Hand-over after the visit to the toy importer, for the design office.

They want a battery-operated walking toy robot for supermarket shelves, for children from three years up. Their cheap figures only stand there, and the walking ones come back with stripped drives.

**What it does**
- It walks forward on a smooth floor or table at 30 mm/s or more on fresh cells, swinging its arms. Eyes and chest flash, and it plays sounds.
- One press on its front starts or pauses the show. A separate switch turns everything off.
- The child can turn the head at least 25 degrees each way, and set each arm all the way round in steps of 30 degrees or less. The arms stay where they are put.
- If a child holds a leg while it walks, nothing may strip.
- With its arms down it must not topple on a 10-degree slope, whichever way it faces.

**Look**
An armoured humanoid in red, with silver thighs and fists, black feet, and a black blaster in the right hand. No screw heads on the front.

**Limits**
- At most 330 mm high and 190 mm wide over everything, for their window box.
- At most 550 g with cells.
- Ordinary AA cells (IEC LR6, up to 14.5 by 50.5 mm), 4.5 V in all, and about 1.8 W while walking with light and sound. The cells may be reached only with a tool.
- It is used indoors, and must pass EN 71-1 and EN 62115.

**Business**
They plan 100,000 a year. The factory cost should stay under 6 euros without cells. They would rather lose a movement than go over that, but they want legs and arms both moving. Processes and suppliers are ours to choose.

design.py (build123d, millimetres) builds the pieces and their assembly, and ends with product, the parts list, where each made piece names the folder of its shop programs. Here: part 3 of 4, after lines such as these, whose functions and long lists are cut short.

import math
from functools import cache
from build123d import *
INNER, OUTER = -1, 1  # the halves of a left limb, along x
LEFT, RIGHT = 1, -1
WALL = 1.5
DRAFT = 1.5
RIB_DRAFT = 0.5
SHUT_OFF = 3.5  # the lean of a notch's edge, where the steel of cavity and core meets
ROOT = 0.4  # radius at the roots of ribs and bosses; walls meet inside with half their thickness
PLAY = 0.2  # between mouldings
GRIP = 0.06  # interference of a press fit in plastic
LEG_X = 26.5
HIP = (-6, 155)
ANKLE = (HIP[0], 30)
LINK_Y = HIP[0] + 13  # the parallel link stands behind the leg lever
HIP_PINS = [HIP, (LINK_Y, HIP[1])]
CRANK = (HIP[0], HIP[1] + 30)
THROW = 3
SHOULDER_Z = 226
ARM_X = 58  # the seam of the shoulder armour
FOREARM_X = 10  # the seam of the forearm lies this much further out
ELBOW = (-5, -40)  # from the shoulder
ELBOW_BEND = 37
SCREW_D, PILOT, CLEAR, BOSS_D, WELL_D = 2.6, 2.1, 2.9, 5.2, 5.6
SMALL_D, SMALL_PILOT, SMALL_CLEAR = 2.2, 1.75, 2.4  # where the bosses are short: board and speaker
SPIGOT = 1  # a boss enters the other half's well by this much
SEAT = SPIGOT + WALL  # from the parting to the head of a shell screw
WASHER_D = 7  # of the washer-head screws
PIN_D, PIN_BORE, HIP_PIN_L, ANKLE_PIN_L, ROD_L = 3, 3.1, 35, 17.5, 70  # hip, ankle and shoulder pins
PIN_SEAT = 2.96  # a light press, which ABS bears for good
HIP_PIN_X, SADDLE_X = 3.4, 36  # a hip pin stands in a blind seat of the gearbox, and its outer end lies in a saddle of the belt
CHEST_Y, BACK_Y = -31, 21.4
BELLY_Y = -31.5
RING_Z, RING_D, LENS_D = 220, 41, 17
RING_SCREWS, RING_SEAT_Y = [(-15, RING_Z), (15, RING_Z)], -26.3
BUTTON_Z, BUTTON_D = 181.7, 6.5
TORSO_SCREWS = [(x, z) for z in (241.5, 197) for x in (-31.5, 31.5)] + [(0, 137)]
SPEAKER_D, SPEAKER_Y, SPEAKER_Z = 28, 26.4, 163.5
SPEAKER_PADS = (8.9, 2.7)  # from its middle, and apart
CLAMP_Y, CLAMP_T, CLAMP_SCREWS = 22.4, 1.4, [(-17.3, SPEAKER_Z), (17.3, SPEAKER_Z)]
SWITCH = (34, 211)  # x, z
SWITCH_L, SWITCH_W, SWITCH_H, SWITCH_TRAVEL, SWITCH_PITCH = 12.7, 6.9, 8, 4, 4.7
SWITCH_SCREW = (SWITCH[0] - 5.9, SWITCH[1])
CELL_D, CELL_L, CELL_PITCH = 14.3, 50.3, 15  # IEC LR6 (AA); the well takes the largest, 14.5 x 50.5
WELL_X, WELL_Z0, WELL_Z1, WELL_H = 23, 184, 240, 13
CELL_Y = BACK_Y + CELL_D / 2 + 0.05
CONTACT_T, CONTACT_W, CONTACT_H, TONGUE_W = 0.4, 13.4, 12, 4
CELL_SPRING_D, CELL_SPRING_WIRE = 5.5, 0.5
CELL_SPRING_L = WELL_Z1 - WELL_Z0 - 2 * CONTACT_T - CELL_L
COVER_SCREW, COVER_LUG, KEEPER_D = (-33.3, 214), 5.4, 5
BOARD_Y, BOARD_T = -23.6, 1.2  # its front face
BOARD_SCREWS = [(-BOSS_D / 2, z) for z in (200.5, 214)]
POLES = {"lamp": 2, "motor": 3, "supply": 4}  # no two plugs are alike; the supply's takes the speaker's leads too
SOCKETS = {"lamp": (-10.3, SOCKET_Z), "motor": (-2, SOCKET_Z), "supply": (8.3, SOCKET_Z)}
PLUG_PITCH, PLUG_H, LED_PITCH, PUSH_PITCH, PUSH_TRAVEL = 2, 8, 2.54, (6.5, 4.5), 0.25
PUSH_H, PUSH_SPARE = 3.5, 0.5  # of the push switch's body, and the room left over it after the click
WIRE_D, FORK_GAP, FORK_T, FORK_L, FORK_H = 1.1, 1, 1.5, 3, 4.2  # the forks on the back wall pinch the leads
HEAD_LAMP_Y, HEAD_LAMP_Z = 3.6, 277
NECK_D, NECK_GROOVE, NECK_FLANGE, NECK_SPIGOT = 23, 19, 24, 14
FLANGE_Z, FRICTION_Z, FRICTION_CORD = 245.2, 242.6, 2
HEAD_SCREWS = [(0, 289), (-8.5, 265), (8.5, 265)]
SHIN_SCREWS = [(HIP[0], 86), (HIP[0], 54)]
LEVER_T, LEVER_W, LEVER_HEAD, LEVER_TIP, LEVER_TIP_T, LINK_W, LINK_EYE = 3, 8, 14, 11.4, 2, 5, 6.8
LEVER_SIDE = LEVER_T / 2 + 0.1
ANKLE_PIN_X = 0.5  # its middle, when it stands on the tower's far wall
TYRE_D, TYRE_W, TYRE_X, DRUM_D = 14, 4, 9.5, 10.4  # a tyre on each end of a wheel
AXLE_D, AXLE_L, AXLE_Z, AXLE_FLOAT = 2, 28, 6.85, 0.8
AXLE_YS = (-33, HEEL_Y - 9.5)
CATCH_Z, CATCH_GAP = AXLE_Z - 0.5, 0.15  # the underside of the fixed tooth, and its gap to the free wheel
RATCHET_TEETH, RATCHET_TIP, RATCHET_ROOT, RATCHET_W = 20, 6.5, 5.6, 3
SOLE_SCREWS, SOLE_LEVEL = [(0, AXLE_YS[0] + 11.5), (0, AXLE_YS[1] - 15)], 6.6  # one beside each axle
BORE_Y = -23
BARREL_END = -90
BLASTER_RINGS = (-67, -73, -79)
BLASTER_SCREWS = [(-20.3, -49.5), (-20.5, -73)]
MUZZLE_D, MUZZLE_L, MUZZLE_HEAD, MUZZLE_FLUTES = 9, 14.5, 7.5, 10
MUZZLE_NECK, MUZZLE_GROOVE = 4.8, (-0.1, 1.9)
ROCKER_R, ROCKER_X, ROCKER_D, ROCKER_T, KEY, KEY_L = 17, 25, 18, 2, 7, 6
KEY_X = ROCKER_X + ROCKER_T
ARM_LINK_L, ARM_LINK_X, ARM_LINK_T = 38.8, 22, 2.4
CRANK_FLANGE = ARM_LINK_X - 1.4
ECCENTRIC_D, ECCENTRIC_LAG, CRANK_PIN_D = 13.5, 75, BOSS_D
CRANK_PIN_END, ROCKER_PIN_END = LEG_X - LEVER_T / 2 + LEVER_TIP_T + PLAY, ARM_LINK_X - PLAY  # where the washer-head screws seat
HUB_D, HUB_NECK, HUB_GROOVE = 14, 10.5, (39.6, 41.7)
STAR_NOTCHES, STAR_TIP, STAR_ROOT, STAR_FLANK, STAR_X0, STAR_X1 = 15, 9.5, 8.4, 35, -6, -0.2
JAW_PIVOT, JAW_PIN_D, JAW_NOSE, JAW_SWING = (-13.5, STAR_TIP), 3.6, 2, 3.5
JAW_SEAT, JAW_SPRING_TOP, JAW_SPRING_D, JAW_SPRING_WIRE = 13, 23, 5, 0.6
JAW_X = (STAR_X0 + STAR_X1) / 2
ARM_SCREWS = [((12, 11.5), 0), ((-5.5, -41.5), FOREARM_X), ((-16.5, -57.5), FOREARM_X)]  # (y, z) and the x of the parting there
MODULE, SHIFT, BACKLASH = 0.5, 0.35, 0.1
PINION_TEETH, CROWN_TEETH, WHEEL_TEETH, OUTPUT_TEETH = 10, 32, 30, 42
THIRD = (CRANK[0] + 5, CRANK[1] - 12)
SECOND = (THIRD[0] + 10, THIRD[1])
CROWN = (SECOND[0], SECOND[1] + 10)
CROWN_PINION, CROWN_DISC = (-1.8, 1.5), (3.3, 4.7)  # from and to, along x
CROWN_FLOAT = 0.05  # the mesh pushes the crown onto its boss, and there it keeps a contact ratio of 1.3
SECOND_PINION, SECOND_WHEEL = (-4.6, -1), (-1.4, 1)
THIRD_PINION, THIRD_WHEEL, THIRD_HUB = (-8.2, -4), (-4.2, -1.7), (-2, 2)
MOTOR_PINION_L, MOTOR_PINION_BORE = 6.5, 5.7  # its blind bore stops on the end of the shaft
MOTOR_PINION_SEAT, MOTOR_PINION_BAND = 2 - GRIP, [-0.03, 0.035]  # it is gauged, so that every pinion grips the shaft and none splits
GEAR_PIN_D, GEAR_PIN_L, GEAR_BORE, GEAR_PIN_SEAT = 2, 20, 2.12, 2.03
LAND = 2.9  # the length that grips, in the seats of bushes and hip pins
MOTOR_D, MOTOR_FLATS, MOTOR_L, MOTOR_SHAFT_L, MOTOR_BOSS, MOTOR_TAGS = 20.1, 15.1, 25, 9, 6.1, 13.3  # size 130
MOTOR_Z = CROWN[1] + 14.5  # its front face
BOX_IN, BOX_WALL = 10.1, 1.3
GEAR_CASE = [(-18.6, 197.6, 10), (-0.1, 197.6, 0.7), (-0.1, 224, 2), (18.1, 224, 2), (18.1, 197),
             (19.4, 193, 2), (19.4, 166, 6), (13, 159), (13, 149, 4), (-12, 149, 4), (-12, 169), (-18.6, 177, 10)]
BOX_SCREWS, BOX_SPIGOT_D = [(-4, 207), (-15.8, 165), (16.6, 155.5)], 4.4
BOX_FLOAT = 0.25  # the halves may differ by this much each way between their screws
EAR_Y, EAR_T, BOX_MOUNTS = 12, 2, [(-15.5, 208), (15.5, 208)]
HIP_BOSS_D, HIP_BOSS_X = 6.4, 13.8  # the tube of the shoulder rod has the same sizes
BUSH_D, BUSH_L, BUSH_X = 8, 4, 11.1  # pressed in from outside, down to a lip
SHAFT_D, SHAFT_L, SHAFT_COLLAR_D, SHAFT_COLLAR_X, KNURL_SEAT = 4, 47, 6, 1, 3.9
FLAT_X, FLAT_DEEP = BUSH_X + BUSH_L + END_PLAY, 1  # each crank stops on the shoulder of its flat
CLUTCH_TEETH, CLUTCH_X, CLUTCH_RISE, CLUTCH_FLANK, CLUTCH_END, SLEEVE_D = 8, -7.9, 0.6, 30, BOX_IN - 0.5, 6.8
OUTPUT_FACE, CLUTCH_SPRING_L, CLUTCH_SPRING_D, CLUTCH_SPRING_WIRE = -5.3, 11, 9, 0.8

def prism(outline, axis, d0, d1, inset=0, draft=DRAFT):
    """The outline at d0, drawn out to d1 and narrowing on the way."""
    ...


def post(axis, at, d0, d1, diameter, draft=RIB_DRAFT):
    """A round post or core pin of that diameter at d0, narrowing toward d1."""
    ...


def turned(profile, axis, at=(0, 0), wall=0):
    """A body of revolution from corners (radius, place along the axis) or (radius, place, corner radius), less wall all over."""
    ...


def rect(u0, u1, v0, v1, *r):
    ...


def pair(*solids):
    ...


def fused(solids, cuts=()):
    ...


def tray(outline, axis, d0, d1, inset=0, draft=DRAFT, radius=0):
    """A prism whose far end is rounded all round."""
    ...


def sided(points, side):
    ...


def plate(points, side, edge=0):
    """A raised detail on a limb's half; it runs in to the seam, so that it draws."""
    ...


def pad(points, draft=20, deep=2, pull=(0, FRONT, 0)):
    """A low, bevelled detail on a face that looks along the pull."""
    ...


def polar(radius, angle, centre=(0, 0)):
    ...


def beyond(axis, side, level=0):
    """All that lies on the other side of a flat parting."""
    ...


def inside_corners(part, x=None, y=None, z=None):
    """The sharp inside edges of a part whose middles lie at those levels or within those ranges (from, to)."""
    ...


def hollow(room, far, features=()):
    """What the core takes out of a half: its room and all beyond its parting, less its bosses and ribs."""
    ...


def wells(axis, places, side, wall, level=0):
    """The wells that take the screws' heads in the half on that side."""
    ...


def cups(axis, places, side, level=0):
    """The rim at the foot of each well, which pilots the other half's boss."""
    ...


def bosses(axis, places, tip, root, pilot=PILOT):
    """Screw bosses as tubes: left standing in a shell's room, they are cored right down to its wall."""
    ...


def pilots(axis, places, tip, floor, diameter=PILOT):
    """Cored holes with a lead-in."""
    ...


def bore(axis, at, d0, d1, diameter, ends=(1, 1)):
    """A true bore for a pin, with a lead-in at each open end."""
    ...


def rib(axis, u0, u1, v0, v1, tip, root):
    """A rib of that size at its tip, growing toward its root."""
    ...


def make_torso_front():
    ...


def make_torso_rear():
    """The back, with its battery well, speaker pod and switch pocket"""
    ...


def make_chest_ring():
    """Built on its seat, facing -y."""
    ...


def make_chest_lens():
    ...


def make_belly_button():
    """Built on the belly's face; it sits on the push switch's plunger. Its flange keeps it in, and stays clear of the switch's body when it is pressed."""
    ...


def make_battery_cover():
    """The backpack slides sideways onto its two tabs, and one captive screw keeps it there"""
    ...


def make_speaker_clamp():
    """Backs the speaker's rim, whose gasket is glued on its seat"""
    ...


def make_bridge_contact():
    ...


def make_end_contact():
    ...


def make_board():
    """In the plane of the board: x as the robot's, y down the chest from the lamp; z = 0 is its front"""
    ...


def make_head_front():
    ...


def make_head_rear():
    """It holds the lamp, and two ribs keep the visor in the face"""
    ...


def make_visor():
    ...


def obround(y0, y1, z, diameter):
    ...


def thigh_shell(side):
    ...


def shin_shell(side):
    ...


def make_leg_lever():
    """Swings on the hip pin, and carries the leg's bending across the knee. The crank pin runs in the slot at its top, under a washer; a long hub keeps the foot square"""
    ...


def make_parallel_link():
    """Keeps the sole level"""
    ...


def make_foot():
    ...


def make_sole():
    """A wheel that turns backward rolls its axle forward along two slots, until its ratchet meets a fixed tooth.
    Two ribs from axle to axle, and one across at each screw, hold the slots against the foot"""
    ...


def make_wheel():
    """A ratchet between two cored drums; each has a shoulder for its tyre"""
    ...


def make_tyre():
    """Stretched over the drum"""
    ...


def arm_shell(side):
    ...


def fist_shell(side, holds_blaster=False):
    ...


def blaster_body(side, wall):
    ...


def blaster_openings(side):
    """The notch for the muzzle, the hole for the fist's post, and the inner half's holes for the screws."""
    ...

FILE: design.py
def blaster_shell(side):
    with BuildPart() as shell:
        add(blaster_body(side, 0))
        add([plate([(3.2, -31, -35), (3.2, -30.6, -50), (3.5, -26, -35), (3.5, -26, -50)], side),
             plate([(3.8, -31.6, -49.5), (3.8, -31.6, -52.5), (4.2, -26, -49), (4.2, -26, -53)], side)])  # rail and sight
        add([turned([(5, z + 1.8), (8.2, z + 1.6, 1.5), (8.2, z - 1.6, 1.5), (5, z - 1.8)], "z",
             (0, BORE_Y)) & prism(rect(-40, BORE_Y - 2, -90, -60), "x", -side * 3, side * 12) for z in BLASTER_RINGS])
        add([pad(sided([(11.3, y, z + dz) for y in (-23.7, -20.3) for dz in (-0.3, 0.3)], side), 25, 0.9, (side, 0, 0)) for z in (-66 - 2.4 * k for k in range(6))])
        add(pad(sided([(10, y, z) for y in (-24, -16.5) for z in (-39, -45.5)], side), 20, 1.2, (side, 0, 0)))
        if side == OUTER:
            add(post("x", (-19.5, -81.5), 7, 12.4, 3.4, 8))
        add(hollow(blaster_body(side, WALL), beyond("x", side), cups("x", BLASTER_SCREWS, INNER) if side == INNER else bosses("x", BLASTER_SCREWS, -SPIGOT, 12)),
            mode=Mode.SUBTRACT)
        add(blaster_openings(side) + wells("x", BLASTER_SCREWS, INNER, 0) * (side == INNER), mode=Mode.SUBTRACT)
    return shell.part


def make_muzzle():
    """Built on the barrel's end; its groove is trapped between the blaster's halves."""
    r, neck, head, (low, high) = MUZZLE_D / 2, MUZZLE_NECK / 2, MUZZLE_HEAD - MUZZLE_L, MUZZLE_GROOVE
    flutes = [polar(radius, 360 * (k + a) / MUZZLE_FLUTES) for k in range(MUZZLE_FLUTES) for radius, a in ((r, -0.22), (r, 0.22), (r - 0.6, 0.38), (r - 0.6, 0.62))]
    with BuildPart() as muzzle:
        add(turned([(0, high + 1.4), (3.1, high + 1.4), (3.15, high), (neck, high), (neck, low), (3.2, low), (3.3, head - 1), (0, head - 1)], "z"))
        add(prism(flutes, "z", -MUZZLE_L, head, draft=1))
        add(turned([(0, -MUZZLE_L - 1), (2.5, -MUZZLE_L - 1), (2.3, head - 1.2), (1.2, head), (1.1, high), (0, high)], "z"), mode=Mode.SUBTRACT)
    return muzzle.part


# ---------------------------------------------------------------- shoulder drive

def make_shoulder_hub():
    """From the rocker's square, through the torso's wall, to the notched wheel inside the arm; x from the robot's middle."""
    pitch, end, r, (near, far) = 360 / STAR_NOTCHES, ARM_X + STAR_X1, HUB_D / 2, HUB_GROOVE
    flank = math.degrees(math.acos(STAR_ROOT / STAR_TIP * math.cos(math.radians(STAR_FLANK)))) - STAR_FLANK
    star = [polar(radius, 90 + k * pitch + a) for k in range(STAR_NOTCHES) for radius, a in ((STAR_TIP, -flank), (STAR_ROOT, 0), (STAR_TIP, flank))]
    with BuildPart() as hub:
        add(turned([(0, KEY_X + KEY_L), (4.7, KEY_X + KEY_L), (4.8, 37.8), (r - 0.2, 37.8), (r - 0.18, near - 0.5), (r - 0.7, near),
            (HUB_NECK / 2, near), (HUB_NECK / 2, far), (r - 0.6, far), (r - 0.1, far + 0.5), (r + 0.05, end - 1), (0, end - 1)], "x"))
        add(prism(star, "x", end, ARM_X + STAR_X0, draft=RIB_DRAFT))
        with BuildSketch(Plane.YZ.offset(KEY_X + 0.1)):
            RectangleRounded(KEY, KEY, 1.2)
        extrude(amount=KEY_L)
        chamfer(hub.faces().sort_by(Axis.X)[0].edges(), 0.35)
        add([turned([(0, end + 1), (5.6, end + 1), (5.45, 43.5), (3.7, 43.5), (3.6, 39), (2.6, 36.8), (0, 36.8)], "x"),
             *pilots("x", [(0, 0)], KEY_X + 0.1, ROD_L / 2 + 0.3, PIN_D + 0.22)], mode=Mode.SUBTRACT)
    return hub.part


def make_rocker():
    """A disc with a long sleeve on the shoulder rod, a socket for the hub's square, and the pin on which a washer-head screw keeps the arm link."""
    face, pin = Plane.YZ.offset(ROCKER_X), (-ROCKER_R, 0)
    with BuildPart() as rocker:
        with BuildSketch(face):
            Circle(ROCKER_D / 2)
            with Locations((-ROCKER_R / 2, 0)):
                SlotCenterToCenter(ROCKER_R, CRANK_PIN_D + 2)
        extrude(amount=ROCKER_T, taper=1)
        with BuildSketch(face):
            Circle(6.25)
        extrude(amount=ROCKER_T + KEY_L, taper=1)
        with BuildSketch(Plane.YZ.offset(KEY_X)):
            RectangleRounded(KEY - GRIP, KEY - GRIP, 1.17)
        extrude(amount=KEY_L, mode=Mode.SUBTRACT)
        add([post("x", (0, 0), ROCKER_X, HIP_BOSS_X + PLAY, 5.6), post("x", pin, ROCKER_X, ROCKER_PIN_END, CRANK_PIN_D), post("x", pin, ROCKER_X, KEY_X + 1.5, CRANK_PIN_D)])
        add(pilots("x", [(0, 0)], HIP_BOSS_X + PLAY, KEY_X + 0.1, PIN_BORE + 0.25) + pilots("x", [pin], ROCKER_PIN_END, KEY_X + 2), mode=Mode.SUBTRACT)
    return rocker.part


def make_jaw():
    """A greased pawl, whose spring presses its round nose into the hub's notches: the arm swings with the hub, and clicks over at 0.05 to 0.07 N m.
    Its pivot lies on the line of the side thrust, so that this neither cocks nor locks it. The arm clicks all the way round."""
    (y, z), t, w = JAW_PIVOT, (STAR_X1 - STAR_X0) / 2, JAW_SPRING_D / 2 + 0.25
    nose = STAR_ROOT + JAW_NOSE / math.cos(math.radians(STAR_FLANK)) + 0.02
    arm = [(y, z - 1), (-8, z), (-4, nose - 0.6), (w + 1.1, nose - 0.6), (w + 1.1, JAW_SEAT + 2.5), (w, JAW_SEAT + 2.5), (w, JAW_SEAT),
           (-w, JAW_SEAT), (-w, JAW_SEAT + 2.5), (-w - 1.1, JAW_SEAT + 2.5), (-w - 1.1, JAW_SEAT), (y, z + 2.8)]
    with BuildPart() as jaw:
        add(prism(arm, "x", -t, t, draft=RIB_DRAFT))
        add([post("x", JAW_PIVOT, -t, t, JAW_PIN_D + 3), post("x", (0, nose), -t, t, 2 * JAW_NOSE)])
        add(bore("x", JAW_PIVOT, -t, t, JAW_PIN_D + 0.15), mode=Mode.SUBTRACT)
    return jaw.part


def make_arm_link():
    t, eye = ARM_LINK_T / 2, ECCENTRIC_D + PLAY
    with BuildPart() as link:
        with BuildSketch(Plane.YZ.offset(-t)):
            Circle(eye / 2 + 2)
            Polygon((0, -3.6), (ARM_LINK_L, -2.3), (ARM_LINK_L, 2.3), (0, 3.6), align=None)
            with Locations((ARM_LINK_L, 0)):
                Circle(CRANK_PIN_D / 2 + 1.8)
        extrude(amount=ARM_LINK_T, taper=1)
        add([bore("x", (0, 0), -t, t, eye), bore("x", (ARM_LINK_L, 0), -t, t, CRANK_PIN_D + PLAY)], mode=Mode.SUBTRACT)
    return link.part

# ---------------------------------------------------------------- gearbox

def teeth(count, shift, x0, x1):
    """An involute spur gear about x, with a tooth toward +y."""
    pitch, angle = MODULE * count / 2, math.radians(20)
    base, tip, root = pitch * math.cos(angle), pitch + MODULE * (1 + shift - 0.1 * (shift > 0)), pitch - MODULE * (1.2 - shift)
    involute = lambda r: math.tan(a := math.acos(min(base / r, 1))) - a
    half = lambda r: math.degrees((math.pi / 2 + 2 * shift * math.tan(angle) - BACKLASH / 2 / MODULE) / count + involute(pitch) - involute(r))
    with BuildSketch(Plane.YZ.offset(x0)) as outline:
        with BuildLine():
            for k in range(count):
                for way in (-1, 1):
                    ThreePointArc(*[polar(r, 360 * k / count + way * half(r)) for r in (root, (root + 2 * tip) / 3, tip)])
                Line(*[polar(tip, 360 * k / count + way * half(tip)) for way in (-1, 1)])
                Line(polar(root, 360 * k / count + half(root)), polar(root, 360 * (k + 1) / count - half(root)))
        make_face()
    return Solid.extrude(outline.sketch.face(), (x1 - x0, 0, 0))


def face_teeth(count, radii, root, tip, widths, phase=0):
    """Radial teeth on a face square to x. widths: at root and tip, at the inner radius and then at the outer."""
    sunk = root + math.copysign(0.2, root - tip)
    with BuildPart() as tooth:
        ConvexPolyhedron([(x, r, s * w / 2) for r, (low, high) in zip(radii, widths)
            for x, w in ((sunk, low + 0.2 * (low - high) / abs(root - tip)), (tip, high)) for s in (-1, 1)])
    return [tooth.part.solid().rotate(Axis.X, 360 * (k + phase) / count) for k in range(count)]


def make_motor_pinion():
    with BuildPart() as pinion:
        add(teeth(PINION_TEETH, SHIFT, 0, MOTOR_PINION_L))
        add(bore("x", (0, 0), 0, MOTOR_PINION_BORE, MOTOR_PINION_SEAT, (1, 0)), mode=Mode.SUBTRACT)  # pressed on the motor's 2 mm shaft
    return pinion.part


def make_crown_gear():
    face, back = CROWN_DISC
    pitch = MODULE * CROWN_TEETH / 2
    with BuildPart() as gear:
        with BuildSketch(Plane.YZ.offset(face)):
            Circle(pitch + 0.8)
        extrude(amount=back - face, taper=1)
        with BuildSketch(Plane.YZ.offset(face)):
            Circle(3.3)  # this shoulder keeps the second gear in its place
        extrude(amount=SECOND_WHEEL[1] + PLAY - face)
        add(teeth(PINION_TEETH, SHIFT, *CROWN_PINION))
        add(face_teeth(CROWN_TEETH, (pitch - 0.3, pitch + 0.7), face, face - 1.1, ((1, 0.4), (1.35, 0.3))))
        add(bore("x", (0, 0), CROWN_PINION[0], back, GEAR_BORE, (0, 1)), mode=Mode.SUBTRACT)
    return gear.part


def make_second_gear():
    with BuildPart() as gear:
        add(teeth(WHEEL_TEETH, -SHIFT, *SECOND_WHEEL))
        add(teeth(PINION_TEETH, SHIFT, *SECOND_PINION))
        add(bore("x", (0, 0), SECOND_PINION[0], SECOND_WHEEL[1], GEAR_BORE, (0, 1)), mode=Mode.SUBTRACT)
    return gear.part


def make_third_gear():
    with BuildPart() as gear:
        add(teeth(WHEEL_TEETH, -SHIFT, *THIRD_WHEEL))
        add(teeth(PINION_TEETH, SHIFT, *THIRD_PINION))
        add(post("x", (0, 0), *THIRD_HUB, 4.1))
        add(bore("x", (0, 0), THIRD_HUB[1], THIRD_PINION[0], GEAR_BORE, (0, 1)), mode=Mode.SUBTRACT)
    return gear.part


def clutch_teeth(way):
    """Greased dogs with flat flanks: under the spring's 11 N they ride over each other at 0.07 N m, and even dry well before the motor stalls."""
    radii, run = (4.6, 6.6), CLUTCH_RISE / math.tan(math.radians(CLUTCH_FLANK))
    widths = [(math.pi * r / CLUTCH_TEETH + run - 0.05, math.pi * r / CLUTCH_TEETH - run - 0.05) for r in radii]
    return face_teeth(CLUTCH_TEETH, radii, CLUTCH_X - way * CLUTCH_RISE / 2, CLUTCH_X + way * CLUTCH_RISE / 2, widths, 0.5 * (way > 0))


def make_output_gear():
    back = CLUTCH_X + CLUTCH_RISE / 2
    with BuildPart() as gear:
        add(teeth(OUTPUT_TEETH, -SHIFT, back, OUTPUT_FACE))
        add(clutch_teeth(-1))
        add(bore("x", (0, 0), back, OUTPUT_FACE, SLEEVE_D + PLAY), mode=Mode.SUBTRACT)
    return gear.part


def make_clutch_plate():
    """Pressed on the crankshaft's knurl, up to its collar; the output gear rides on its sleeve."""
    r, face, end = SLEEVE_D / 2, CLUTCH_X - CLUTCH_RISE / 2, -SHAFT_COLLAR_X
    with BuildPart() as clutch:
        add(turned([(0, -CLUTCH_END), (7.2, -CLUTCH_END), (7.15, face), (r, face), (r - 0.07, end - 0.4), (r - 0.4, end), (0, end)], "x"))
        add(clutch_teeth(1))
        add(bore("x", (0, 0), -CLUTCH_END, end, KNURL_SEAT), mode=Mode.SUBTRACT)
    return clutch.part


def make_spring_collar():
    """Pressed on the knurl from the other end, up to the collar."""
    r, seat, end = SLEEVE_D / 2, OUTPUT_FACE + CLUTCH_SPRING_L, SHAFT_COLLAR_X
    with BuildPart() as collar:
        add(turned([(0, end), (r - 0.4, end), (r - 0.05, end + 0.4), (r, seat), (4.9, seat),
            (4.85, seat + 1.5), (r, seat + 1.5), (r - 0.05, CLUTCH_END), (0, CLUTCH_END)], "x"))
        add(bore("x", (0, 0), end, CLUTCH_END, KNURL_SEAT), mode=Mode.SUBTRACT)
    return collar.part


def make_left_crank():
    """An eccentric for the arm link, and on it the pin for the leg lever. The flat of its D-shaped bore faces that pin."""
    centre, face, r, floor = polar(THROW, -ECCENTRIC_LAG), LEG_X - LEVER_T / 2 - 0.3, ECCENTRIC_D / 2, SHAFT_L / 2 + PLAY
    flat = SHAFT_D / 2 - FLAT_DEEP - GRIP / 2
    key = prism([(FLAT_X, flat + 0.3), (FLAT_X + 0.3, flat), (floor + 1, flat), (floor + 1, SHAFT_D), (FLAT_X - 1, SHAFT_D), (FLAT_X - 1, flat + 0.3)], "z", -SHAFT_D, SHAFT_D, draft=0)
    with BuildPart() as crank:
        add(turned([(0, CRANK_FLANGE), (r + 1.6, CRANK_FLANGE), (r + 1.55, ARM_LINK_X - PLAY), (r, ARM_LINK_X - PLAY), (r, face - 0.3), (r - 0.3, face), (0, face)],
            "x", centre))
        add([post("x", (0, 0), CRANK_FLANGE + 0.5, FLAT_X, 9, 1), post("x", (THROW, 0), face - 0.5, CRANK_PIN_END, CRANK_PIN_D)])
        add([post("x", polar(3.2, -ECCENTRIC_LAG - 30, centre), face + 1, CRANK_FLANGE + 1.5, 4.4, 2), *pilots("x", [(THROW, 0)], CRANK_PIN_END, CRANK_PIN_END - 6.5)],
             mode=Mode.SUBTRACT)
        add(bore("x", (0, 0), FLAT_X, floor, SHAFT_D - GRIP, (1, 0)).cut(key), mode=Mode.SUBTRACT)
    return crank.part


def gearbox_body(side, wall):
    return tray(GEAR_CASE, "x", -side * 2, side * (BOX_IN + BOX_WALL - wall), wall - 0.04, 1, wall / 2)


def spigot_seats():
    """The top spigot has a round seat, the lowest a slot that points at it, and the screw between them passes freely."""
    (top, middle, low), r = BOX_SCREWS, BOX_SPIGOT_D / 2 + 0.03
    seat = turned([(0, -0.1), (r + 0.4, -0.1), (r, 0.3), (r - 0.01, SPIGOT + 0.1), (0, SPIGOT + 0.1)], "x", top)
    outline = rect(-r - BOX_FLOAT, r + BOX_FLOAT, -r, r, r - 0.02)
    slot = fused([prism(outline, "x", 0.3, SPIGOT + 0.1, draft=RIB_DRAFT), prism(outline, "x", 0.3, -0.1, draft=-45)])
    holes = [post("x", at, -0.1, SEAT + 0.3, CLEAR + BOX_FLOAT * (at != top), 0) for at in BOX_SCREWS]
    return [seat, Pos(0, *low) * Rot(bearing(low, top), 0, 0) * slot, *holes]


def gearbox_openings(side):
    """Half holes for the motor's boss and tags, the ways of crankshaft and shoulder rod, and the screws' holes."""
    y, end = CROWN[0], MOTOR_Z + MOTOR_L
    holes = [post("z", (0, y), MOTOR_Z - 3, MOTOR_Z + 1, MOTOR_BOSS + 0.1, 0), prism(rect(y - 3, y + 3, end - 0.8, end + 3.8), "x", side * 7.8, -side, draft=-SHUT_OFF),
             post("x", CRANK, side * (BOX_IN - 1), side * BUSH_X, SHAFT_D + 0.8, 0), *pilots("x", [(0, SHOULDER_Z)], 0, side * HIP_BOSS_X, PIN_BORE + PLAY)]
    return holes + (spigot_seats() if side == LEFT else pilots("x", BOX_SCREWS[::2], SPIGOT, -7) + pilots("x", BOX_SCREWS[1:2], 0, -7))


def gearbox_seats(side):
    """The seats of bush and hip pins open outward: a drafted lead-in, a true land that grips, and a floor to press to. The rod's tube has a lead-in too."""
    mouth, pin_land, bush_land = side * HIP_BOSS_X, side * (HIP_PIN_X + LAND), side * (BUSH_X + LAND)
    return [post("x", CRANK, bush_land, side * BUSH_X, BUSH_D - GRIP, 0), post("x", CRANK, bush_land, side * (BUSH_X + BUSH_L), BUSH_D - GRIP, -15),
            *pilots("x", HIP_PINS, mouth, pin_land, PIN_D + 0.14), *(post("x", at, pin_land, side * HIP_PIN_X, PIN_SEAT, 0) for at in HIP_PINS),
            post("x", (0, SHOULDER_Z), mouth, mouth - side * 0.5, PIN_D + 0.8, 45)]


def board_pilots():
    return pilots("y", BOARD_SCREWS, BOARD_Y + BOARD_T, BOARD_Y + 6.8, SMALL_PILOT)


def gearbox_half(side):
    """It carries the whole works: crankshaft, hip pins, shoulder rod and board. Two spigots of the right half locate the left one."""
    stops = {CROWN: (CROWN_PINION[0] - PLAY, CROWN_DISC[1] + CROWN_FLOAT), SECOND: (SECOND_PINION[0] - PLAY, CROWN_DISC[1] + 2 * PLAY),
             THIRD: (THIRD_PINION[0] - PLAY, THIRD_HUB[1] + PLAY)}  # where the pins' bosses end, right and left
    wall, left, back = side * (BOX_IN + BOX_WALL), side == LEFT, BOARD_Y + BOARD_T
    with BuildPart() as box:
        add(gearbox_body(side, 0))
        add([prism(obround(HIP[0], LINK_Y, HIP[1], HIP_BOSS_D), "x", wall - side, side * HIP_BOSS_X, draft=RIB_DRAFT),
             post("x", CRANK, wall - side, side * (BUSH_X + BUSH_L - PLAY), BUSH_D + 3, DRAFT), post("x", (0, SHOULDER_Z), -side, side * HIP_BOSS_X, HIP_BOSS_D - 0.4)])
        add([prism(obround(*sorted((y, y - math.copysign(7, y))), z, 6.8 if left else 5.4), "x", -side, SEAT if left else -6.5, draft=RIB_DRAFT) for y, z in BOX_SCREWS])
        x, z = BOX_MOUNTS[1]
        ear = prism(rect(EAR_Y - EAR_T, EAR_Y, z - 4, z + 4), "x", wall - side, side * (x + 3.5), draft=RIB_DRAFT)
        add(ear.cut(prism(rect(*sorted((side * (x - CLEAR / 2), side * 30)), z - CLEAR / 2, z + CLEAR / 2, 1.4), "y", EAR_Y - 3, EAR_Y + 1, draft=0)))
        add(prism(rect(back, GEAR_CASE[0][0] + 0.8, BUTTON_Z - 2.2, BUTTON_Z + 2.2), "x", -side, side * 2, draft=0))  # backs the board right behind the push switch
        if not left:  # a web with two blocks for the board's screws
            add(prism(rect(back + 5, 0.5, CRANK[1] + 5, BOARD_SCREWS[1][1] + 2), "x", 1, -BOX_WALL))
            add([prism(rect(back, back + 7, z - 2.4, z + 2.4), "x", 1, -BOSS_D, -0.01, RIB_DRAFT) for _, z in BOARD_SCREWS])
        inside = [post("x", at, ends[left], wall, 4.3, -1) for at, ends in stops.items()]
        inside += [post("x", at, side * (HIP_PIN_X - BOX_WALL), wall, HIP_BOSS_D - 0.4, -RIB_DRAFT) for at in HIP_PINS]
        inside.append(rib("x", 2.5, 19, MOTOR_Z - 1.5, MOTOR_Z - 0.12, 0, wall))  # the motor's seat
        if left:  # a rib behind the crown's rim, opposite the motor's pinion, keeps it from tipping
            inside.append(rib("x", CROWN[0] - 0.6, CROWN[0] + 0.6, CROWN[1] + 6, CROWN[1] + 9, CROWN_DISC[1] + 2 * CROWN_FLOAT, wall))
        add(hollow(gearbox_body(side, BOX_WALL), beyond("x", side), inside), mode=Mode.SUBTRACT)
        fillet(inside_corners(box.part, side * BOX_IN), ROOT)
        fillet(inside_corners(box.part, wall, z=(0, MOTOR_Z + MOTOR_L - 5)), ROOT)
        if not left:
            fillet(inside_corners(box.part, -BOX_WALL), ROOT)
        for at, ends in stops.items():  # each pin is shut in between two blind seats, which narrow to its size
            floor = side * (GEAR_PIN_L / 2 + 0.1)
            add(pilots("x", [at], ends[left], floor, GEAR_PIN_SEAT + abs(floor - ends[left]) * math.tan(math.radians(1))), mode=Mode.SUBTRACT)
        if not left:
            add([post("x", at, 0, SPIGOT, BOX_SPIGOT_D) for at in BOX_SCREWS[::2]])
            add(board_pilots(), mode=Mode.SUBTRACT)
        add(gearbox_openings(side) + gearbox_seats(side), mode=Mode.SUBTRACT)
    return box.part


def pin_profile(diameter, length):
    """The outline (radius, x) of a steel pin, chamfered at both ends."""
    r, x, c = diameter / 2, length / 2, diameter / 10
    return [(0, -x), (r - c, -x), (r, c - x), (r, x - c), (r - c, x), (0, x)]


def make_ankle_pin():
    """Knurled at the end that goes in last; the knurl isn't drawn"""
    with BuildPart() as pin:
        add(turned(pin_profile(PIN_D, ANKLE_PIN_L), "x"))
    return pin.part


def crankshaft_profile():
    r, rim, x, plain = SHAFT_D / 2, SHAFT_COLLAR_D / 2, SHAFT_COLLAR_X, pin_profile(SHAFT_D, SHAFT_L)
    return [*plain[:3], (r, -x), (rim - 0.3, -x), (rim, 0.3 - x), (rim, x - 0.3), (rim - 0.3, x), (r, x), *plain[3:]]


def make_crankshaft():
    """Flats on opposite sides set the cranks half a turn apart and carry their torque; both ends stay smooth, and pass the bushes.
    It is knurled only beside its collar, for the clutch; the knurls aren't drawn"""
    with BuildPart() as shaft:
        add(turned(crankshaft_profile(), "x"))
        for way in (LEFT, RIGHT):
            with Locations((way * (FLAT_X + SHAFT_L / 4), way * (SHAFT_D - FLAT_DEEP), 0)):
                Box(SHAFT_L / 2, SHAFT_D, 2 * SHAFT_D, mode=Mode.SUBTRACT)
    return shaft.part


def coil(outer, wire, length):
    with BuildPart() as spring:
        with BuildSketch():
            Circle(outer / 2)
            Circle(outer / 2 - wire, mode=Mode.SUBTRACT)
        extrude(amount=length)
    return spring.part


def make_clutch_spring():
    return coil(CLUTCH_SPRING_D, CLUTCH_SPRING_WIRE, CLUTCH_SPRING_L)


def make_jaw_spring():
    return coil(JAW_SPRING_D, JAW_SPRING_WIRE, JAW_SPRING_TOP - JAW_SEAT)


def make_cell_spring():
    return coil(CELL_SPRING_D, CELL_SPRING_WIRE, CELL_SPRING_L)


# ---------------------------------------------------------------- left and right pieces

def mirrored(part):
    with BuildPart() as twin:
        mirror(part, about=Plane.YZ)
    return twin.part


def make_left_outer_thigh():
    return thigh_shell(OUTER)


def make_left_inner_thigh():
    return thigh_shell(INNER)


def make_right_outer_thigh():
    return mirrored(thigh_shell(OUTER))


def make_right_inner_thigh():
    return mirrored(thigh_shell(INNER))


def make_left_outer_shin():
    return shin_shell(OUTER)


def make_left_inner_shin():
    return shin_shell(INNER)


def make_right_outer_shin():
    return mirrored(shin_shell(OUTER))


def make_right_inner_shin():
    return mirrored(shin_shell(INNER))


def make_left_outer_arm():
    return arm_shell(OUTER)


def make_left_inner_arm():
    return arm_shell(INNER)


def make_right_outer_arm():
    return mirrored(arm_shell(OUTER))


def make_right_inner_arm():
    return mirrored(arm_shell(INNER))


def make_left_outer_fist():
    return fist_shell(OUTER)


def make_left_inner_fist():
    return fist_shell(INNER)


def make_right_outer_fist():
    return mirrored(fist_shell(OUTER, holds_blaster=True))


def make_right_inner_fist():
    return mirrored(fist_shell(INNER, holds_blaster=True))


def make_outer_blaster():
    return mirrored(blaster_shell(OUTER))


def make_inner_blaster():
    return mirrored(blaster_shell(INNER))


def make_left_gearbox():
    return gearbox_half(LEFT)


def make_right_gearbox():
    return gearbox_half(RIGHT)


def make_right_crank():
    return mirrored(make_left_crank())


# ---------------------------------------------------------------- bought parts

BASE, TOP = (Align.CENTER, Align.CENTER, Align.MIN), (Align.CENTER, Align.CENTER, Align.MAX)


def make_screw(length, washer=0, diameter=SCREW_D):
    """A pan-head tapping screw with a cross recess."""
    r, head, top = diameter / 2, 0.94 * diameter, 0.83 * diameter
    seat = [(washer / 2, 0), (washer / 2, 0.6), (head, 0.6)] if washer else [(head, 0)]
    with BuildPart() as screw:
        add(turned([(0, -length), (0.25, -length), (r, 0.8 * diameter - length), (r, 0), *seat, (head, 0.58 * top), (1.27 * r, top), (0, top)], "z"))
        with Locations((0, 0, top)):
            Box(diameter, 0.6, 1.2, align=TOP, mode=Mode.SUBTRACT)
            Box(0.6, diameter, 1.2, align=TOP, mode=Mode.SUBTRACT)
    return screw.part


def make_keeper():
    """It grips the thread, so that the screw stays in the cover; its lips aren't drawn"""
    with BuildPart() as keeper:
        Cylinder(KEEPER_D / 2, 0.5, align=BASE)
        Hole((SCREW_D + 0.05) / 2)
    return keeper.part


def make_dowel(diameter, length):
    r, c = diameter / 2, diameter / 10
    with BuildPart() as dowel:
        Cylinder(r, length, align=BASE)
        chamfer(dowel.edges().filter_by(GeomType.CIRCLE), c)
    return dowel.part


def make_crank_bush():
    with BuildPart() as bush:
        Cylinder(BUSH_D / 2, BUSH_L, align=BASE)
        Hole((SHAFT_D + 0.04) / 2)
        chamfer(bush.edges().filter_by(GeomType.CIRCLE), 0.2)
    return bush.part


def make_friction_ring():
    with BuildPart() as ring:
        Torus((NECK_SPIGOT + FRICTION_CORD) / 2, FRICTION_CORD / 2)
    return ring.part


def make_cell():
    with BuildPart() as cell:
        Cylinder(CELL_D / 2, CELL_L - 1.2, align=BASE)
        chamfer(cell.edges().filter_by(GeomType.CIRCLE), 0.45)
        Cylinder(2.55, CELL_L, align=BASE)
    return cell.part


def make_lamp():
    with BuildPart() as lamp:
        Cylinder(2.5, 6.1, align=BASE)
        with Locations((0, 0, 6.1)):
            Sphere(2.5)
        Cylinder(2.9, 1, align=BASE)
        with GridLocations(LED_PITCH, 0, 2, 1):
            Box(0.5, 0.5, 4, align=TOP)
    return lamp.part


def make_motor():
    with BuildPart() as motor:
        for inset, top, length in ((0, 0, MOTOR_L - 5), (1, 5 - MOTOR_L, 5)):  # can and end cap
            with BuildSketch(Plane.XY.offset(top)):
                Circle((MOTOR_D - inset) / 2)
                Rectangle(MOTOR_D + 1, MOTOR_FLATS - inset, mode=Mode.INTERSECT)
            extrude(amount=-length)
        fillet(motor.faces().sort_by(Axis.Z)[-1].edges(), 0.9)
        Cylinder(MOTOR_BOSS / 2, 1.6, align=BASE)
        Cylinder(1.02, 5.2, mode=Mode.SUBTRACT)
        with Locations((0, 0, -MOTOR_L)):
            Cylinder(MOTOR_BOSS / 2, 1.5, align=TOP)  # rear bearing
            with GridLocations(MOTOR_TAGS, 0, 2, 1):
                Box(0.4, 2, 3, align=TOP)
    return motor.part


def make_motor_shaft():
    with BuildPart() as shaft:
        with Locations((0, 0, -2.5)):
            Cylinder(1, MOTOR_SHAFT_L + 2.5, align=BASE)
        chamfer(shaft.edges().group_by(Axis.Z)[-1], 0.2)
    return shaft.part


def make_speaker_basket():
    r = SPEAKER_D / 2
    with BuildPart() as basket:
        add(turned([(0, -2.6), (11, -2.6), (r - 2.8, -0.6), (r, -0.6), (r, -1.1), (r - 2.3, -1.1), (11.4, -3.1), (6.75, -3.1), (6.75, -5, 0.5), (0, -5)], "z"))
        with PolarLocations(8.9, 6):
            Hole(1.1)
    return basket.part


def make_speaker_cone():
    r = SPEAKER_D / 2 - 2
    line = [(r - 0.02, -0.6), (r - 0.8, -0.6), (r - 1.8, -0.4), (r - 2.8, -0.6), (4.9, -2), (2.4, -1.1), (0, -0.8)]
    with BuildPart() as cone:
        add(turned(line + [(u, v + 0.25) for u, v in line[::-1]], "z"))
    return cone.part


def make_speaker_gasket():
    with BuildPart() as gasket:
        Cylinder(SPEAKER_D / 2, 0.6, align=TOP)
        Hole(SPEAKER_D / 2 - 2)
    return gasket.part


def make_speaker_terminals():
    with BuildPart() as terminals:
        with Locations((0, -SPEAKER_PADS[0], -3.1)):
            Box(5.1, 3.6, 0.6, align=TOP)
            with GridLocations(SPEAKER_PADS[1], 0, 2, 1):
                Cylinder(1.1, 0.8, align=TOP)
    return terminals.part


def make_power_switch():
    with BuildPart() as body:
        Box(SWITCH_L - 0.4, SWITCH_W - 0.4, SWITCH_H, align=BASE)
        with Locations((0, 0, SWITCH_H)):
            Box(SWITCH_L, SWITCH_W, SWITCH_H - 0.8, align=TOP)  # the steel frame
            Box(4.2 + SWITCH_TRAVEL, 3.2, 2, mode=Mode.SUBTRACT)
        with GridLocations(SWITCH_PITCH, 0, 3, 1):
            Box(1.2, 0.4, 3.2, align=TOP)
    return body.part


def make_power_lever():
    with BuildPart() as lever:
        with Locations((-SWITCH_TRAVEL / 2, 0, SWITCH_H - 0.95)):
            Box(4, 3, 4.95, align=BASE)
    return lever.part


def make_push_switch():
    x = PUSH_PITCH[0] / 2
    leg = [(2.7, 1), (2.7, 1.3), (x + 0.15, 1.3), (x + 0.15, 0), (x + 0.25, -1), (x + 0.1, -3.5), (x - 0.1, -3.5), (x - 0.05, -1), (x - 0.15, 0), (x - 0.15, 1)]
    with BuildPart() as body:
        Box(6, 6, 3.1, align=BASE)
        Box(5.7, 5.7, PUSH_H, align=BASE)  # the steel cover
        with Locations((0, 0, PUSH_H)):
            Cylinder(1.85, 2.6, mode=Mode.SUBTRACT)
        add(pair(*[prism(leg, "y", y - 0.35, y + 0.35, draft=0) for y in (-PUSH_PITCH[1] / 2, PUSH_PITCH[1] / 2)]))
    return body.part


def make_push_plunger():
    with BuildPart() as plunger:
        with Locations((0, 0, 2.7)):
            Cylinder(1.75, 4.3, align=BASE)
        chamfer(plunger.edges().group_by(Axis.Z)[-1], 0.15)
    return plunger.part


def plug_body(poles):
    """The part of a JST PH plug that enters its socket, with its key."""
    w = (poles - 1) * PLUG_PITCH / 2
    return fused([prism(rect(-w - 1.45, w + 1.45, -1.2, 2.3), "z", 1.2, 6, draft=0), prism(rect(-w, w, -1.7, 0), "z", 2.5, 6, draft=0)])


PLUG_PLACE = Pos(0, -0.25, 2.8) * Rot(90, 0, 180)  # in its socket


def make_socket(poles):
    """JST PH, side entry: it opens toward -y, which is upward on the board."""
    with BuildPart() as socket:
        with Locations((0, -2.45)):
            Box(poles * PLUG_PITCH + 1.9, 7.6, 4.8, align=BASE)
        add(PLUG_PLACE * plug_body(poles), mode=Mode.SUBTRACT)
        with GridLocations(PLUG_PITCH, 0, poles, 1):
            Box(0.5, 0.5, 3.4, align=TOP)
    return socket.part


def make_plug(poles):
    with BuildPart() as plug:
        add(plug_body(poles))
        with Locations((0, 0.55, PLUG_H)):
            Box(poles * PLUG_PITCH + 1.8, 4.5, PLUG_H - 6, align=TOP)
    return plug.part


# ---------------------------------------------------------------- the walk

CRANK_ANGLE = 57  # of the left crank's pin, from the rear upward
ARM_CLICKS = {LEFT: 3, RIGHT: 5}  # notches by which each arm is set on its hub
HIP_SWING = math.degrees(math.asin(THROW / (CRANK[1] - HIP[1])))
STROKE = 2 * (HIP[1] - ANKLE[1]) * math.sin(math.radians(HIP_SWING))
# Each push loses the roll that brings the wheel 0.2 into its catch, half a tooth, and the play of the linkage.
LOST = (CATCH_GAP + 0.2) * (TYRE_D / AXLE_D + 1) + math.pi * TYRE_D / RATCHET_TEETH / 2 + 1.5
STRIDE = 2 * (STROKE - LOST)  # for each turn of the crank


def bearing(a, b):
    """The angle of the line from a to b, both (y, z)."""
    return math.degrees(math.atan2(b[1] - a[1], b[0] - a[0]))


def swing(at, angle, x=0):
    """Turned about the x axis through at."""
    return Pos(x, *at) * Rot(angle, 0, 0) * Pos(0, -at[0], -at[1])


def facing(at, way, x_dir=None):
    return Plane(at, x_dir=x_dir, z_dir=way).location


class Pose:
    """Where the links of one side stand."""

    def __init__(self, hand):
        crank = CRANK_ANGLE + 180 * (hand == RIGHT)
        self.hand, self.name, self.turn = hand, {LEFT: "left", RIGHT: "right"}[hand], Rot(0, 0, 180 * (hand == RIGHT))
        self.pin, self.eccentric = polar(THROW, crank, CRANK), polar(THROW, crank - ECCENTRIC_LAG, CRANK)
        self.hip = bearing(HIP, self.pin) - 90
        self.ankle = polar(HIP[1] - ANKLE[1], self.hip - 90, HIP)
        shoulder = (0, SHOULDER_Z)
        span = math.dist(shoulder, self.eccentric)
        rocker = bearing(shoulder, self.eccentric) + 180 - math.degrees(math.acos((ROCKER_R ** 2 + span ** 2 - ARM_LINK_L ** 2) / (2 * ROCKER_R * span)))
        self.rocker_pin = polar(-ROCKER_R, rocker, shoulder)
        self.setting = ARM_CLICKS[hand] * 360 / STAR_NOTCHES
        self.crank = Pos(0, *CRANK) * Rot(crank, 0, 0)
        self.leg, self.link = swing(HIP, self.hip, hand * LEG_X), swing((LINK_Y, HIP[1]), self.hip, hand * LEG_X)
        self.lever = self.leg * Pos(0, HIP[0]) * self.turn * Pos(0, -HIP[0])
        self.foot = Pos(hand * LEG_X, self.ankle[0] - ANKLE[0], self.ankle[1] - ANKLE[1])
        self.arm_link = Pos(hand * (ARM_LINK_X + ARM_LINK_T / 2), *self.eccentric) * Rot(bearing(self.eccentric, self.rocker_pin), 0, 0)
        self.rocker = Pos(0, *shoulder) * Rot(rocker, 180 * (hand == RIGHT), 0)
        self.hub = Pos(0, *shoulder) * Rot(rocker - 90, 0, 0) * self.turn
        self.arm = Pos(hand * ARM_X, *shoulder) * Rot(rocker - 90 + self.setting, 0, 0)
        self.forearm = self.arm * Pos(hand * FOREARM_X, *ELBOW) * Rot(-ELBOW_BEND, 0, 0)

    def screw(self, frame, at, level):
        """A screw that enters a limb from its inner side."""
        return frame * facing((self.hand * (level - SEAT), *at), (-self.hand, 0, 0))


def meshed(a, angle, a_teeth, b, b_teeth):
    """The angle at which the gear at b meshes with the one at a."""
    line = bearing(a, b)
    return line + 180 - (180 - a_teeth * (line - angle)) / b_teeth


THIRD_ANGLE = meshed(CRANK, CRANK_ANGLE, OUTPUT_TEETH, THIRD, PINION_TEETH)
SECOND_ANGLE = meshed(THIRD, THIRD_ANGLE, WHEEL_TEETH, SECOND, PINION_TEETH)
CROWN_ANGLE = meshed(SECOND, SECOND_ANGLE, WHEEL_TEETH, CROWN, PINION_TEETH)
MOTOR_ANGLE = (180 - CROWN_TEETH * (CROWN_ANGLE - 90)) / PINION_TEETH - 90


if __name__ == "__main__":
    left, right = sides = Pose(LEFT), Pose(RIGHT)
    X, Y, Z, FORWARD = (1, 0, 0), (0, 1, 0), (0, 0, 1), (0, -1, 0)
    BACK = BOARD_Y + BOARD_T
    on_chest = Pos(0, CHEST_Y, RING_Z)
    on_motor = facing((0, CROWN[0], MOTOR_Z), (0, 0, -1), X)
    on_speaker = facing((0, SPEAKER_Y, SPEAKER_Z), Y, Z)
    on_switch = facing((SWITCH[0], BACK_Y - WALL - SWITCH_H, SWITCH[1]), Y, Z)
    on_push = facing((0, BOARD_Y, BUTTON_Z), FORWARD, X)
    on_sockets = {name: facing((x, BACK, z), Y, X) for name, (x, z) in SOCKETS.items()}
    on_axles = [p.foot * Pos(0, y, AXLE_Z) for p in sides for y in AXLE_YS]
    # The cells stand plus up, plus down, plus up; each minus end rests on its spring.
    on_springs = [facing((k * CELL_PITCH, CELL_Y, WELL_Z0 + CONTACT_T if k else WELL_Z1 - CONTACT_T), (0, 0, 1 if k else -1)) for k in (1, 0, -1)]
    top_contact, low_contact = Pos(0, BACK_Y, WELL_Z1) * Rot(0, 180, 0), Pos(0, BACK_Y, WELL_Z0)
    across = lambda at, length: facing((-length / 2, *at), X)

    screw, short_screw, washer_screw = make_screw(8), make_screw(6, 0, SMALL_D), make_screw(6, WASHER_D)
    lamp, cell, cell_spring = make_lamp(), make_cell(), make_cell_spring()
    hip_pin, ankle_pin, gear_pin, axle = make_dowel(PIN_D, HIP_PIN_L), make_ankle_pin(), make_dowel(GEAR_PIN_D, GEAR_PIN_L), make_dowel(AXLE_D, AXLE_L)
    lever, link, foot, sole, wheel, tyre = make_leg_lever(), make_parallel_link(), make_foot(), make_sole(), make_wheel(), make_tyre()
    arm_link, rocker, hub, jaw, jaw_spring = make_arm_link(), make_rocker(), make_shoulder_hub(), make_jaw(), make_jaw_spring()
    bridge_contact, end_contact, bush = make_bridge_contact(), make_end_contact(), make_crank_bush()

    assembly = Compound(children=[
        Location() * make_torso_rear(),  # Torso rear-1
        Location() * make_torso_front(),  # Torso front-1
        *[facing((x, SEAT, z), Y) * screw for x, z in TORSO_SCREWS],  # Torso screw
        on_chest * make_chest_ring(),  # Chest ring-1
        on_chest * make_chest_lens(),  # Chest lens-1
        *[facing((x, RING_SEAT_Y, z), Y) * screw for x, z in RING_SCREWS],  # Ring screw
        Pos(0, BELLY_Y, BUTTON_Z) * make_belly_button(),  # Belly button-1
        facing((0, BOARD_Y, RING_Z), Y, X) * make_board(),  # Board-1
        *[facing((x, BOARD_Y, z), FORWARD) * short_screw for x, z in BOARD_SCREWS],  # Board screw
        facing((0, BOARD_Y, RING_Z), FORWARD, X) * lamp,  # Chest lamp-1
        on_push * make_push_switch(),  # Push switch-1
        on_push * make_push_plunger(),  # Push plunger-1
        on_sockets["lamp"] * make_socket(POLES["lamp"]),  # Lamp socket-1
        on_sockets["lamp"] * PLUG_PLACE * make_plug(POLES["lamp"]),  # Lamp plug-1
        on_sockets["motor"] * make_socket(POLES["motor"]),  # Motor socket-1
        on_sockets["motor"] * PLUG_PLACE * make_plug(POLES["motor"]),  # Motor plug-1
        on_sockets["supply"] * make_socket(POLES["supply"]),  # Supply socket-1
        on_sockets["supply"] * PLUG_PLACE * make_plug(POLES["supply"]),  # Supply plug-1
        on_speaker * make_speaker_basket(),  # Speaker basket-1
        on_speaker * make_speaker_cone(),  # Speaker cone-1
        on_speaker * make_speaker_gasket(),  # Speaker gasket-1
        on_speaker * make_speaker_terminals(),  # Speaker terminals-1
        Pos(0, 0, SPEAKER_Z) * make_speaker_clamp(),  # Speaker clamp-1
        *[facing((x, CLAMP_Y - CLAMP_T, z), FORWARD) * short_screw for x, z in CLAMP_SCREWS],  # Clamp screw
        on_switch * make_power_switch(),  # Power switch-1
        on_switch * make_power_lever(),  # Power lever-1
        facing((SWITCH_SCREW[0], BACK_Y - WALL - SWITCH_H, SWITCH_SCREW[1]), FORWARD) * washer_screw,  # Switch screw-1
        *[end * Pos(CELL_PITCH, 0, 0) * bridge_contact for end in (low_contact, top_contact)],  # Bridge contact
        *[end * Pos(-CELL_PITCH, 0, 0) * end_contact for end in (low_contact, top_contact)],  # End contact
        *[place * cell_spring for place in on_springs],  # Cell spring
        *[place * Pos(0, 0, CELL_SPRING_L) * cell for place in on_springs],  # Cell
        Location() * make_battery_cover(),  # Battery cover-1
        facing((COVER_SCREW[0], BACK_Y + COVER_LUG, COVER_SCREW[1]), Y) * make_screw(12),  # Cover screw-1
        facing((COVER_SCREW[0], BACK_Y, COVER_SCREW[1]), Y) * make_keeper(),  # Screw keeper-1

        Location() * make_head_rear(),  # Head rear-1
        Location() * make_head_front(),  # Head front-1
        Location() * make_visor(),  # Visor-1
        facing((0, HEAD_LAMP_Y, HEAD_LAMP_Z), FORWARD, X) * lamp,  # Head lamp-1
        *[facing((x, SEAT, z), Y) * screw for x, z in HEAD_SCREWS],  # Head screw
        Pos(0, 0, FRICTION_Z) * make_friction_ring(),  # Friction ring-1

        Location() * make_right_gearbox(),  # Right gearbox-1
        Location() * make_left_gearbox(),  # Left gearbox-1
        *[facing((SEAT, *at), X) * screw for at in BOX_SCREWS],  # Gearbox screw
        *[facing((x, EAR_Y - EAR_T, z), FORWARD) * screw for x, z in BOX_MOUNTS],  # Mount screw
        *[across(at, GEAR_PIN_L) * gear_pin for at in (THIRD, SECOND, CROWN)],  # Gear pin
        *[facing((p.hand * BUSH_X, *CRANK), (p.hand, 0, 0)) * bush for p in sides],  # Crank bush
        on_motor * make_motor(),  # Motor-1
        on_motor * make_motor_shaft(),  # Motor shaft-1

        Pos(0, CROWN[0], MOTOR_Z - MOTOR_SHAFT_L + MOTOR_PINION_BORE) * Rot(0, 0, MOTOR_ANGLE) * Rot(0, 90, 0) * make_motor_pinion(),  # Motor pinion-1
        Pos(0, *CROWN) * Rot(CROWN_ANGLE, 0, 0) * make_crown_gear(),  # Crown gear-1
        Pos(0, *SECOND) * Rot(SECOND_ANGLE, 0, 0) * make_second_gear(),  # Second gear-1
        Pos(0, *THIRD) * Rot(THIRD_ANGLE, 0, 0) * make_third_gear(),  # Third gear-1
        left.crank * make_output_gear(),  # Output gear-1
        left.crank * make_clutch_plate(),  # Clutch plate-1
        facing((OUTPUT_FACE, *CRANK), X) * make_clutch_spring(),  # Clutch spring-1
        left.crank * make_spring_collar(),  # Spring collar-1
        left.crank * make_crankshaft(),  # Crankshaft-1
        left.crank * make_left_crank(),  # Left crank-1
        right.crank * make_right_crank(),  # Right crank-1
        *[facing((p.hand * CRANK_PIN_END, *p.pin), (p.hand, 0, 0)) * washer_screw for p in sides],  # Crank screw
        *[facing((p.hand * HIP_PIN_X, *at), (p.hand, 0, 0)) * hip_pin for p in sides for at in HIP_PINS],  # Hip pin

        *[p.lever * lever for p in sides],  # Leg lever
        *[p.link * link for p in sides],  # Parallel link
        left.leg * make_left_outer_thigh(),  # Left outer thigh-1
        left.leg * make_left_inner_thigh(),  # Left inner thigh-1
        right.leg * make_right_outer_thigh(),  # Right outer thigh-1
        right.leg * make_right_inner_thigh(),  # Right inner thigh-1
        left.leg * make_left_outer_shin(),  # Left outer shin-1
        left.leg * make_left_inner_shin(),  # Left inner shin-1
        right.leg * make_right_outer_shin(),  # Right outer shin-1
        right.leg * make_right_inner_shin(),  # Right inner shin-1
        *[p.screw(p.leg, at, -LEVER_SIDE) * screw for p in sides for at in SHIN_SCREWS],  # Shin screw
        *[p.foot * foot for p in sides],  # Foot
        *[p.foot * sole for p in sides],  # Sole
        *[p.foot * facing((*at, SOLE_LEVEL - SEAT), (0, 0, -1)) * screw for p in sides for at in SOLE_SCREWS],  # Sole screw
        *[p.foot * Pos(ANKLE_PIN_X, y, ANKLE[1]) * ankle_pin for p in sides for y in (ANKLE[0], LINK_Y)],  # Ankle pin
        *[place * across((0, 0), AXLE_L) * axle for place in on_axles],  # Axle
        *[place * wheel for place in on_axles],  # Wheel
        *[place * Pos(x, 0, 0) * tyre for place in on_axles for x in (TYRE_X, -TYRE_X)],  # Tyre

        across((0, SHOULDER_Z), ROD_L) * make_dowel(PIN_D, ROD_L),  # Shoulder rod-1
        *[p.arm_link * arm_link for p in sides],  # Arm link
        *[p.rocker * rocker for p in sides],  # Rocker
        *[facing((p.hand * ROCKER_PIN_END, *p.rocker_pin), (-p.hand, 0, 0)) * washer_screw for p in sides],  # Rocker screw
        *[p.hub * hub for p in sides],  # Shoulder hub
        *[p.arm * Pos(p.hand * JAW_X, 0, 0) * jaw for p in sides],  # Jaw
        *[p.arm * Pos(p.hand * JAW_X, 0, JAW_SEAT) * jaw_spring for p in sides],  # Jaw spring
        left.arm * make_left_outer_arm(),  # Left outer arm-1
        left.arm * make_left_inner_arm(),  # Left inner arm-1
        right.arm * make_right_outer_arm(),  # Right outer arm-1
        right.arm * make_right_inner_arm(),  # Right inner arm-1
        *[p.screw(p.arm, at, level) * screw for p in sides for at, level in ARM_SCREWS],  # Arm screw
        left.forearm * make_left_outer_fist(),  # Left outer fist-1
        left.forearm * make_left_inner_fist(),  # Left inner fist-1
        right.forearm * make_right_outer_fist(),  # Right outer fist-1
        right.forearm * make_right_inner_fist(),  # Right inner fist-1
        right.forearm * make_outer_blaster(),  # Outer blaster-1
        right.forearm * make_inner_blaster(),  # Inner blaster-1
        *[right.screw(right.forearm, at, 0) * screw for at in BLASTER_SCREWS],  # Blaster screw
        right.forearm * Pos(0, BORE_Y, BARREL_END) * make_muzzle(),  # Muzzle-1
    ])

    RED, SILVER, BLACK, WHITE, CLEAR_RED = "#ee1a10 plastic", "#c8cacd paint", "#151517 plastic", "white plastic", "#8e0a1c plastic"
    POM = "acetal (POM)"
    HALVES = ["Left outer", "Left inner", "Right outer", "Right inner"]

    def made(material, finish, *names, **more):
        return {name: {"folder": name.lower().replace(" ", "_"), "material": material, "finish": finish, **more} for name in names}

    def bought(what, *names, **more):
        return {name: {"bought": what, **more} for name in names}

    def copies(name, *numbers):
        return [f"{name}-{k}" for k in numbers]

    def ones(*names):
        return [f"{name}-1" for name in names]

    def point(place, *at):
        return list((place * Pos(*at)).position)

    def hinge(name, on, moves, at, **more):
        return {"name": name, "type": "hinge", "on": on, "moves": moves, "at": list(at), "axis": X, **more}

    def put(names, way=None, travel=30):
        return {"put": names if isinstance(names, list) else [names], **({"from": way, "travel": travel} if way else {})}

    def group(name, *steps):
        return {"group": name, "steps": list(steps)}

    def wire(colour, *through):
        return {"d": WIRE_D, "finish": f"{colour} plastic", "through": [["frame", *p] if len(p) == 2 else list(p) for p in through]}

    def to_plug(name, pole):
        """A lead comes forward over the gearbox, and drops into that pole of its plug."""
        x, (_, y, z) = SOCKETS[name][0] + (pole - (POLES[name] + 1) / 2) * PLUG_PITCH, point(on_sockets[name] * PLUG_PLACE, 0, 0, PLUG_H)
        return ((x, y + 4, z + 4), FORWARD), ((x, y, z), (0, 0, -1))

    SPEAKER, MOTOR = "small loudspeaker 28 x 5, 8 ohm, 0.5 W", "small brushed DC motor 130, 6 V, 12500 rpm"
    POWER_SWITCH, PUSH_SWITCH = "slide switch SPDT, 12.7 x 6.9, 4 mm travel, lever 4", "tactile switch 6 x 6 x 7, through-hole, 1.6 N"
    pieces = {
        **made("ABS", RED, "Torso rear", "Torso front", "Chest ring", "Belly button", "Battery cover", "Speaker clamp",
            "Head rear", "Head front", "Muzzle", *[f"{half} {part}" for part in ("shin", "arm") for half in HALVES]),
        **made("ABS", SILVER, *[f"{half} {part}" for part in ("thigh", "fist") for half in HALVES]),
        **made("ABS", BLACK, "Foot", "Sole", "Outer blaster", "Inner blaster"),
        **made("ABS", "#e4dfcf plastic", "Left gearbox", "Right gearbox"),
        **made("PC", CLEAR_RED, "Visor", "Chest lens"),
        **made(POM, WHITE, "Motor pinion", "Second gear", "Output gear", "Spring collar", "Leg lever", "Parallel link", "Wheel", "Shoulder hub"),
        **made("PA6", WHITE, "Crown gear", "Third gear", "Clutch plate", "Left crank", "Right crank", "Rocker", "Jaw"),
        **made(POM, BLACK, "Arm link"),
        **made("rubber NR", "black rubber", "Tyre"),
        **made("brass C260", "nickel", "Bridge contact", "End contact", set=True),
        **made("spring steel", "steel", "Clutch spring", "Jaw spring"),
        **made("spring steel", "nickel", "Cell spring"),
        **made("steel C45", "steel", "Crankshaft"),
        **made("cold-heading steel C10C", "nickel", "Ankle pin"),
        **made("FR4", "green", "Board"),
        **bought("TAPPING 2.6x8", *[f"{part} screw" for part in ("Torso", "Ring", "Head", "Gearbox", "Mount", "Shin", "Sole", "Arm", "Blaster")]),
        **bought("TAPPING 2.2x6", "Board screw", "Clamp screw"),
        **bought("TAPPING 2.6x12", "Cover screw"),
        **bought("nylon retaining washer for a 2.6 screw, 5 x 0.5", "Screw keeper", material="pa6", finish="white plastic", grams=0.01),
        **bought("washer-head tapping screw 2.6 x 6", "Switch screw", "Crank screw", "Rocker screw", material="steel", finish="zinc steel",
            grams=0.55, threads=[{"male": True, "d": SCREW_D, "pitch": -1.17, "from": [0, 0, 0], "to": [0, 0, -6]}]),
        **bought("hardened and ground steel shaft 3 x 35", "Hip pin", material="bearing steel 100Cr6", finish="steel", grams=1.93),
        **bought("hardened and ground steel shaft 3 x 70", "Shoulder rod", material="bearing steel 100Cr6", finish="steel", grams=3.9),
        **bought("ISO2338 2x20", "Gear pin"),
        **bought("nickel-plated steel axle 2 x 28", "Axle", material="steel", finish="nickel", grams=0.69),
        **bought("sintered bronze bush 4 x 8 x 4", "Crank bush", material="sintered bronze SINT-A50, oil-soaked", finish="bronze", grams=0.99),
        **bought("ORING 14x2", "Friction ring"),
        **bought("CELL AA", "Cell", grams=23),
        **bought("LED 5", "Chest lamp", "Head lamp"),
        **bought(MOTOR, "Motor", material="steel", finish="zinc steel", grams=16.6),
        **bought(MOTOR, "Motor shaft", material="steel", finish="steel", grams=0.27),
        **bought(SPEAKER, "Speaker basket", material="zinc steel", finish="zinc steel", grams=5.2),
        **bought(SPEAKER, "Speaker cone", material="paper or polyester film", finish="black", grams=0.16, flexible=True),
        **bought(SPEAKER, "Speaker gasket", material="grey board", finish="grey", grams=0.08),
        **bought(SPEAKER, "Speaker terminals", material="epoxy board with solder pads", finish="green", grams=0.03),
        **bought(POWER_SWITCH, "Power switch", material="zinc steel", finish="zinc steel", grams=1.54),
        **bought(POWER_SWITCH, "Power lever", material="pom", finish="black plastic", grams=0.3),
        **bought(PUSH_SWITCH, "Push switch", material="pa6", finish="black plastic", grams=0.25),
        **bought(PUSH_SWITCH, "Push plunger", material="pom", finish="grey plastic", grams=0.06),
    }
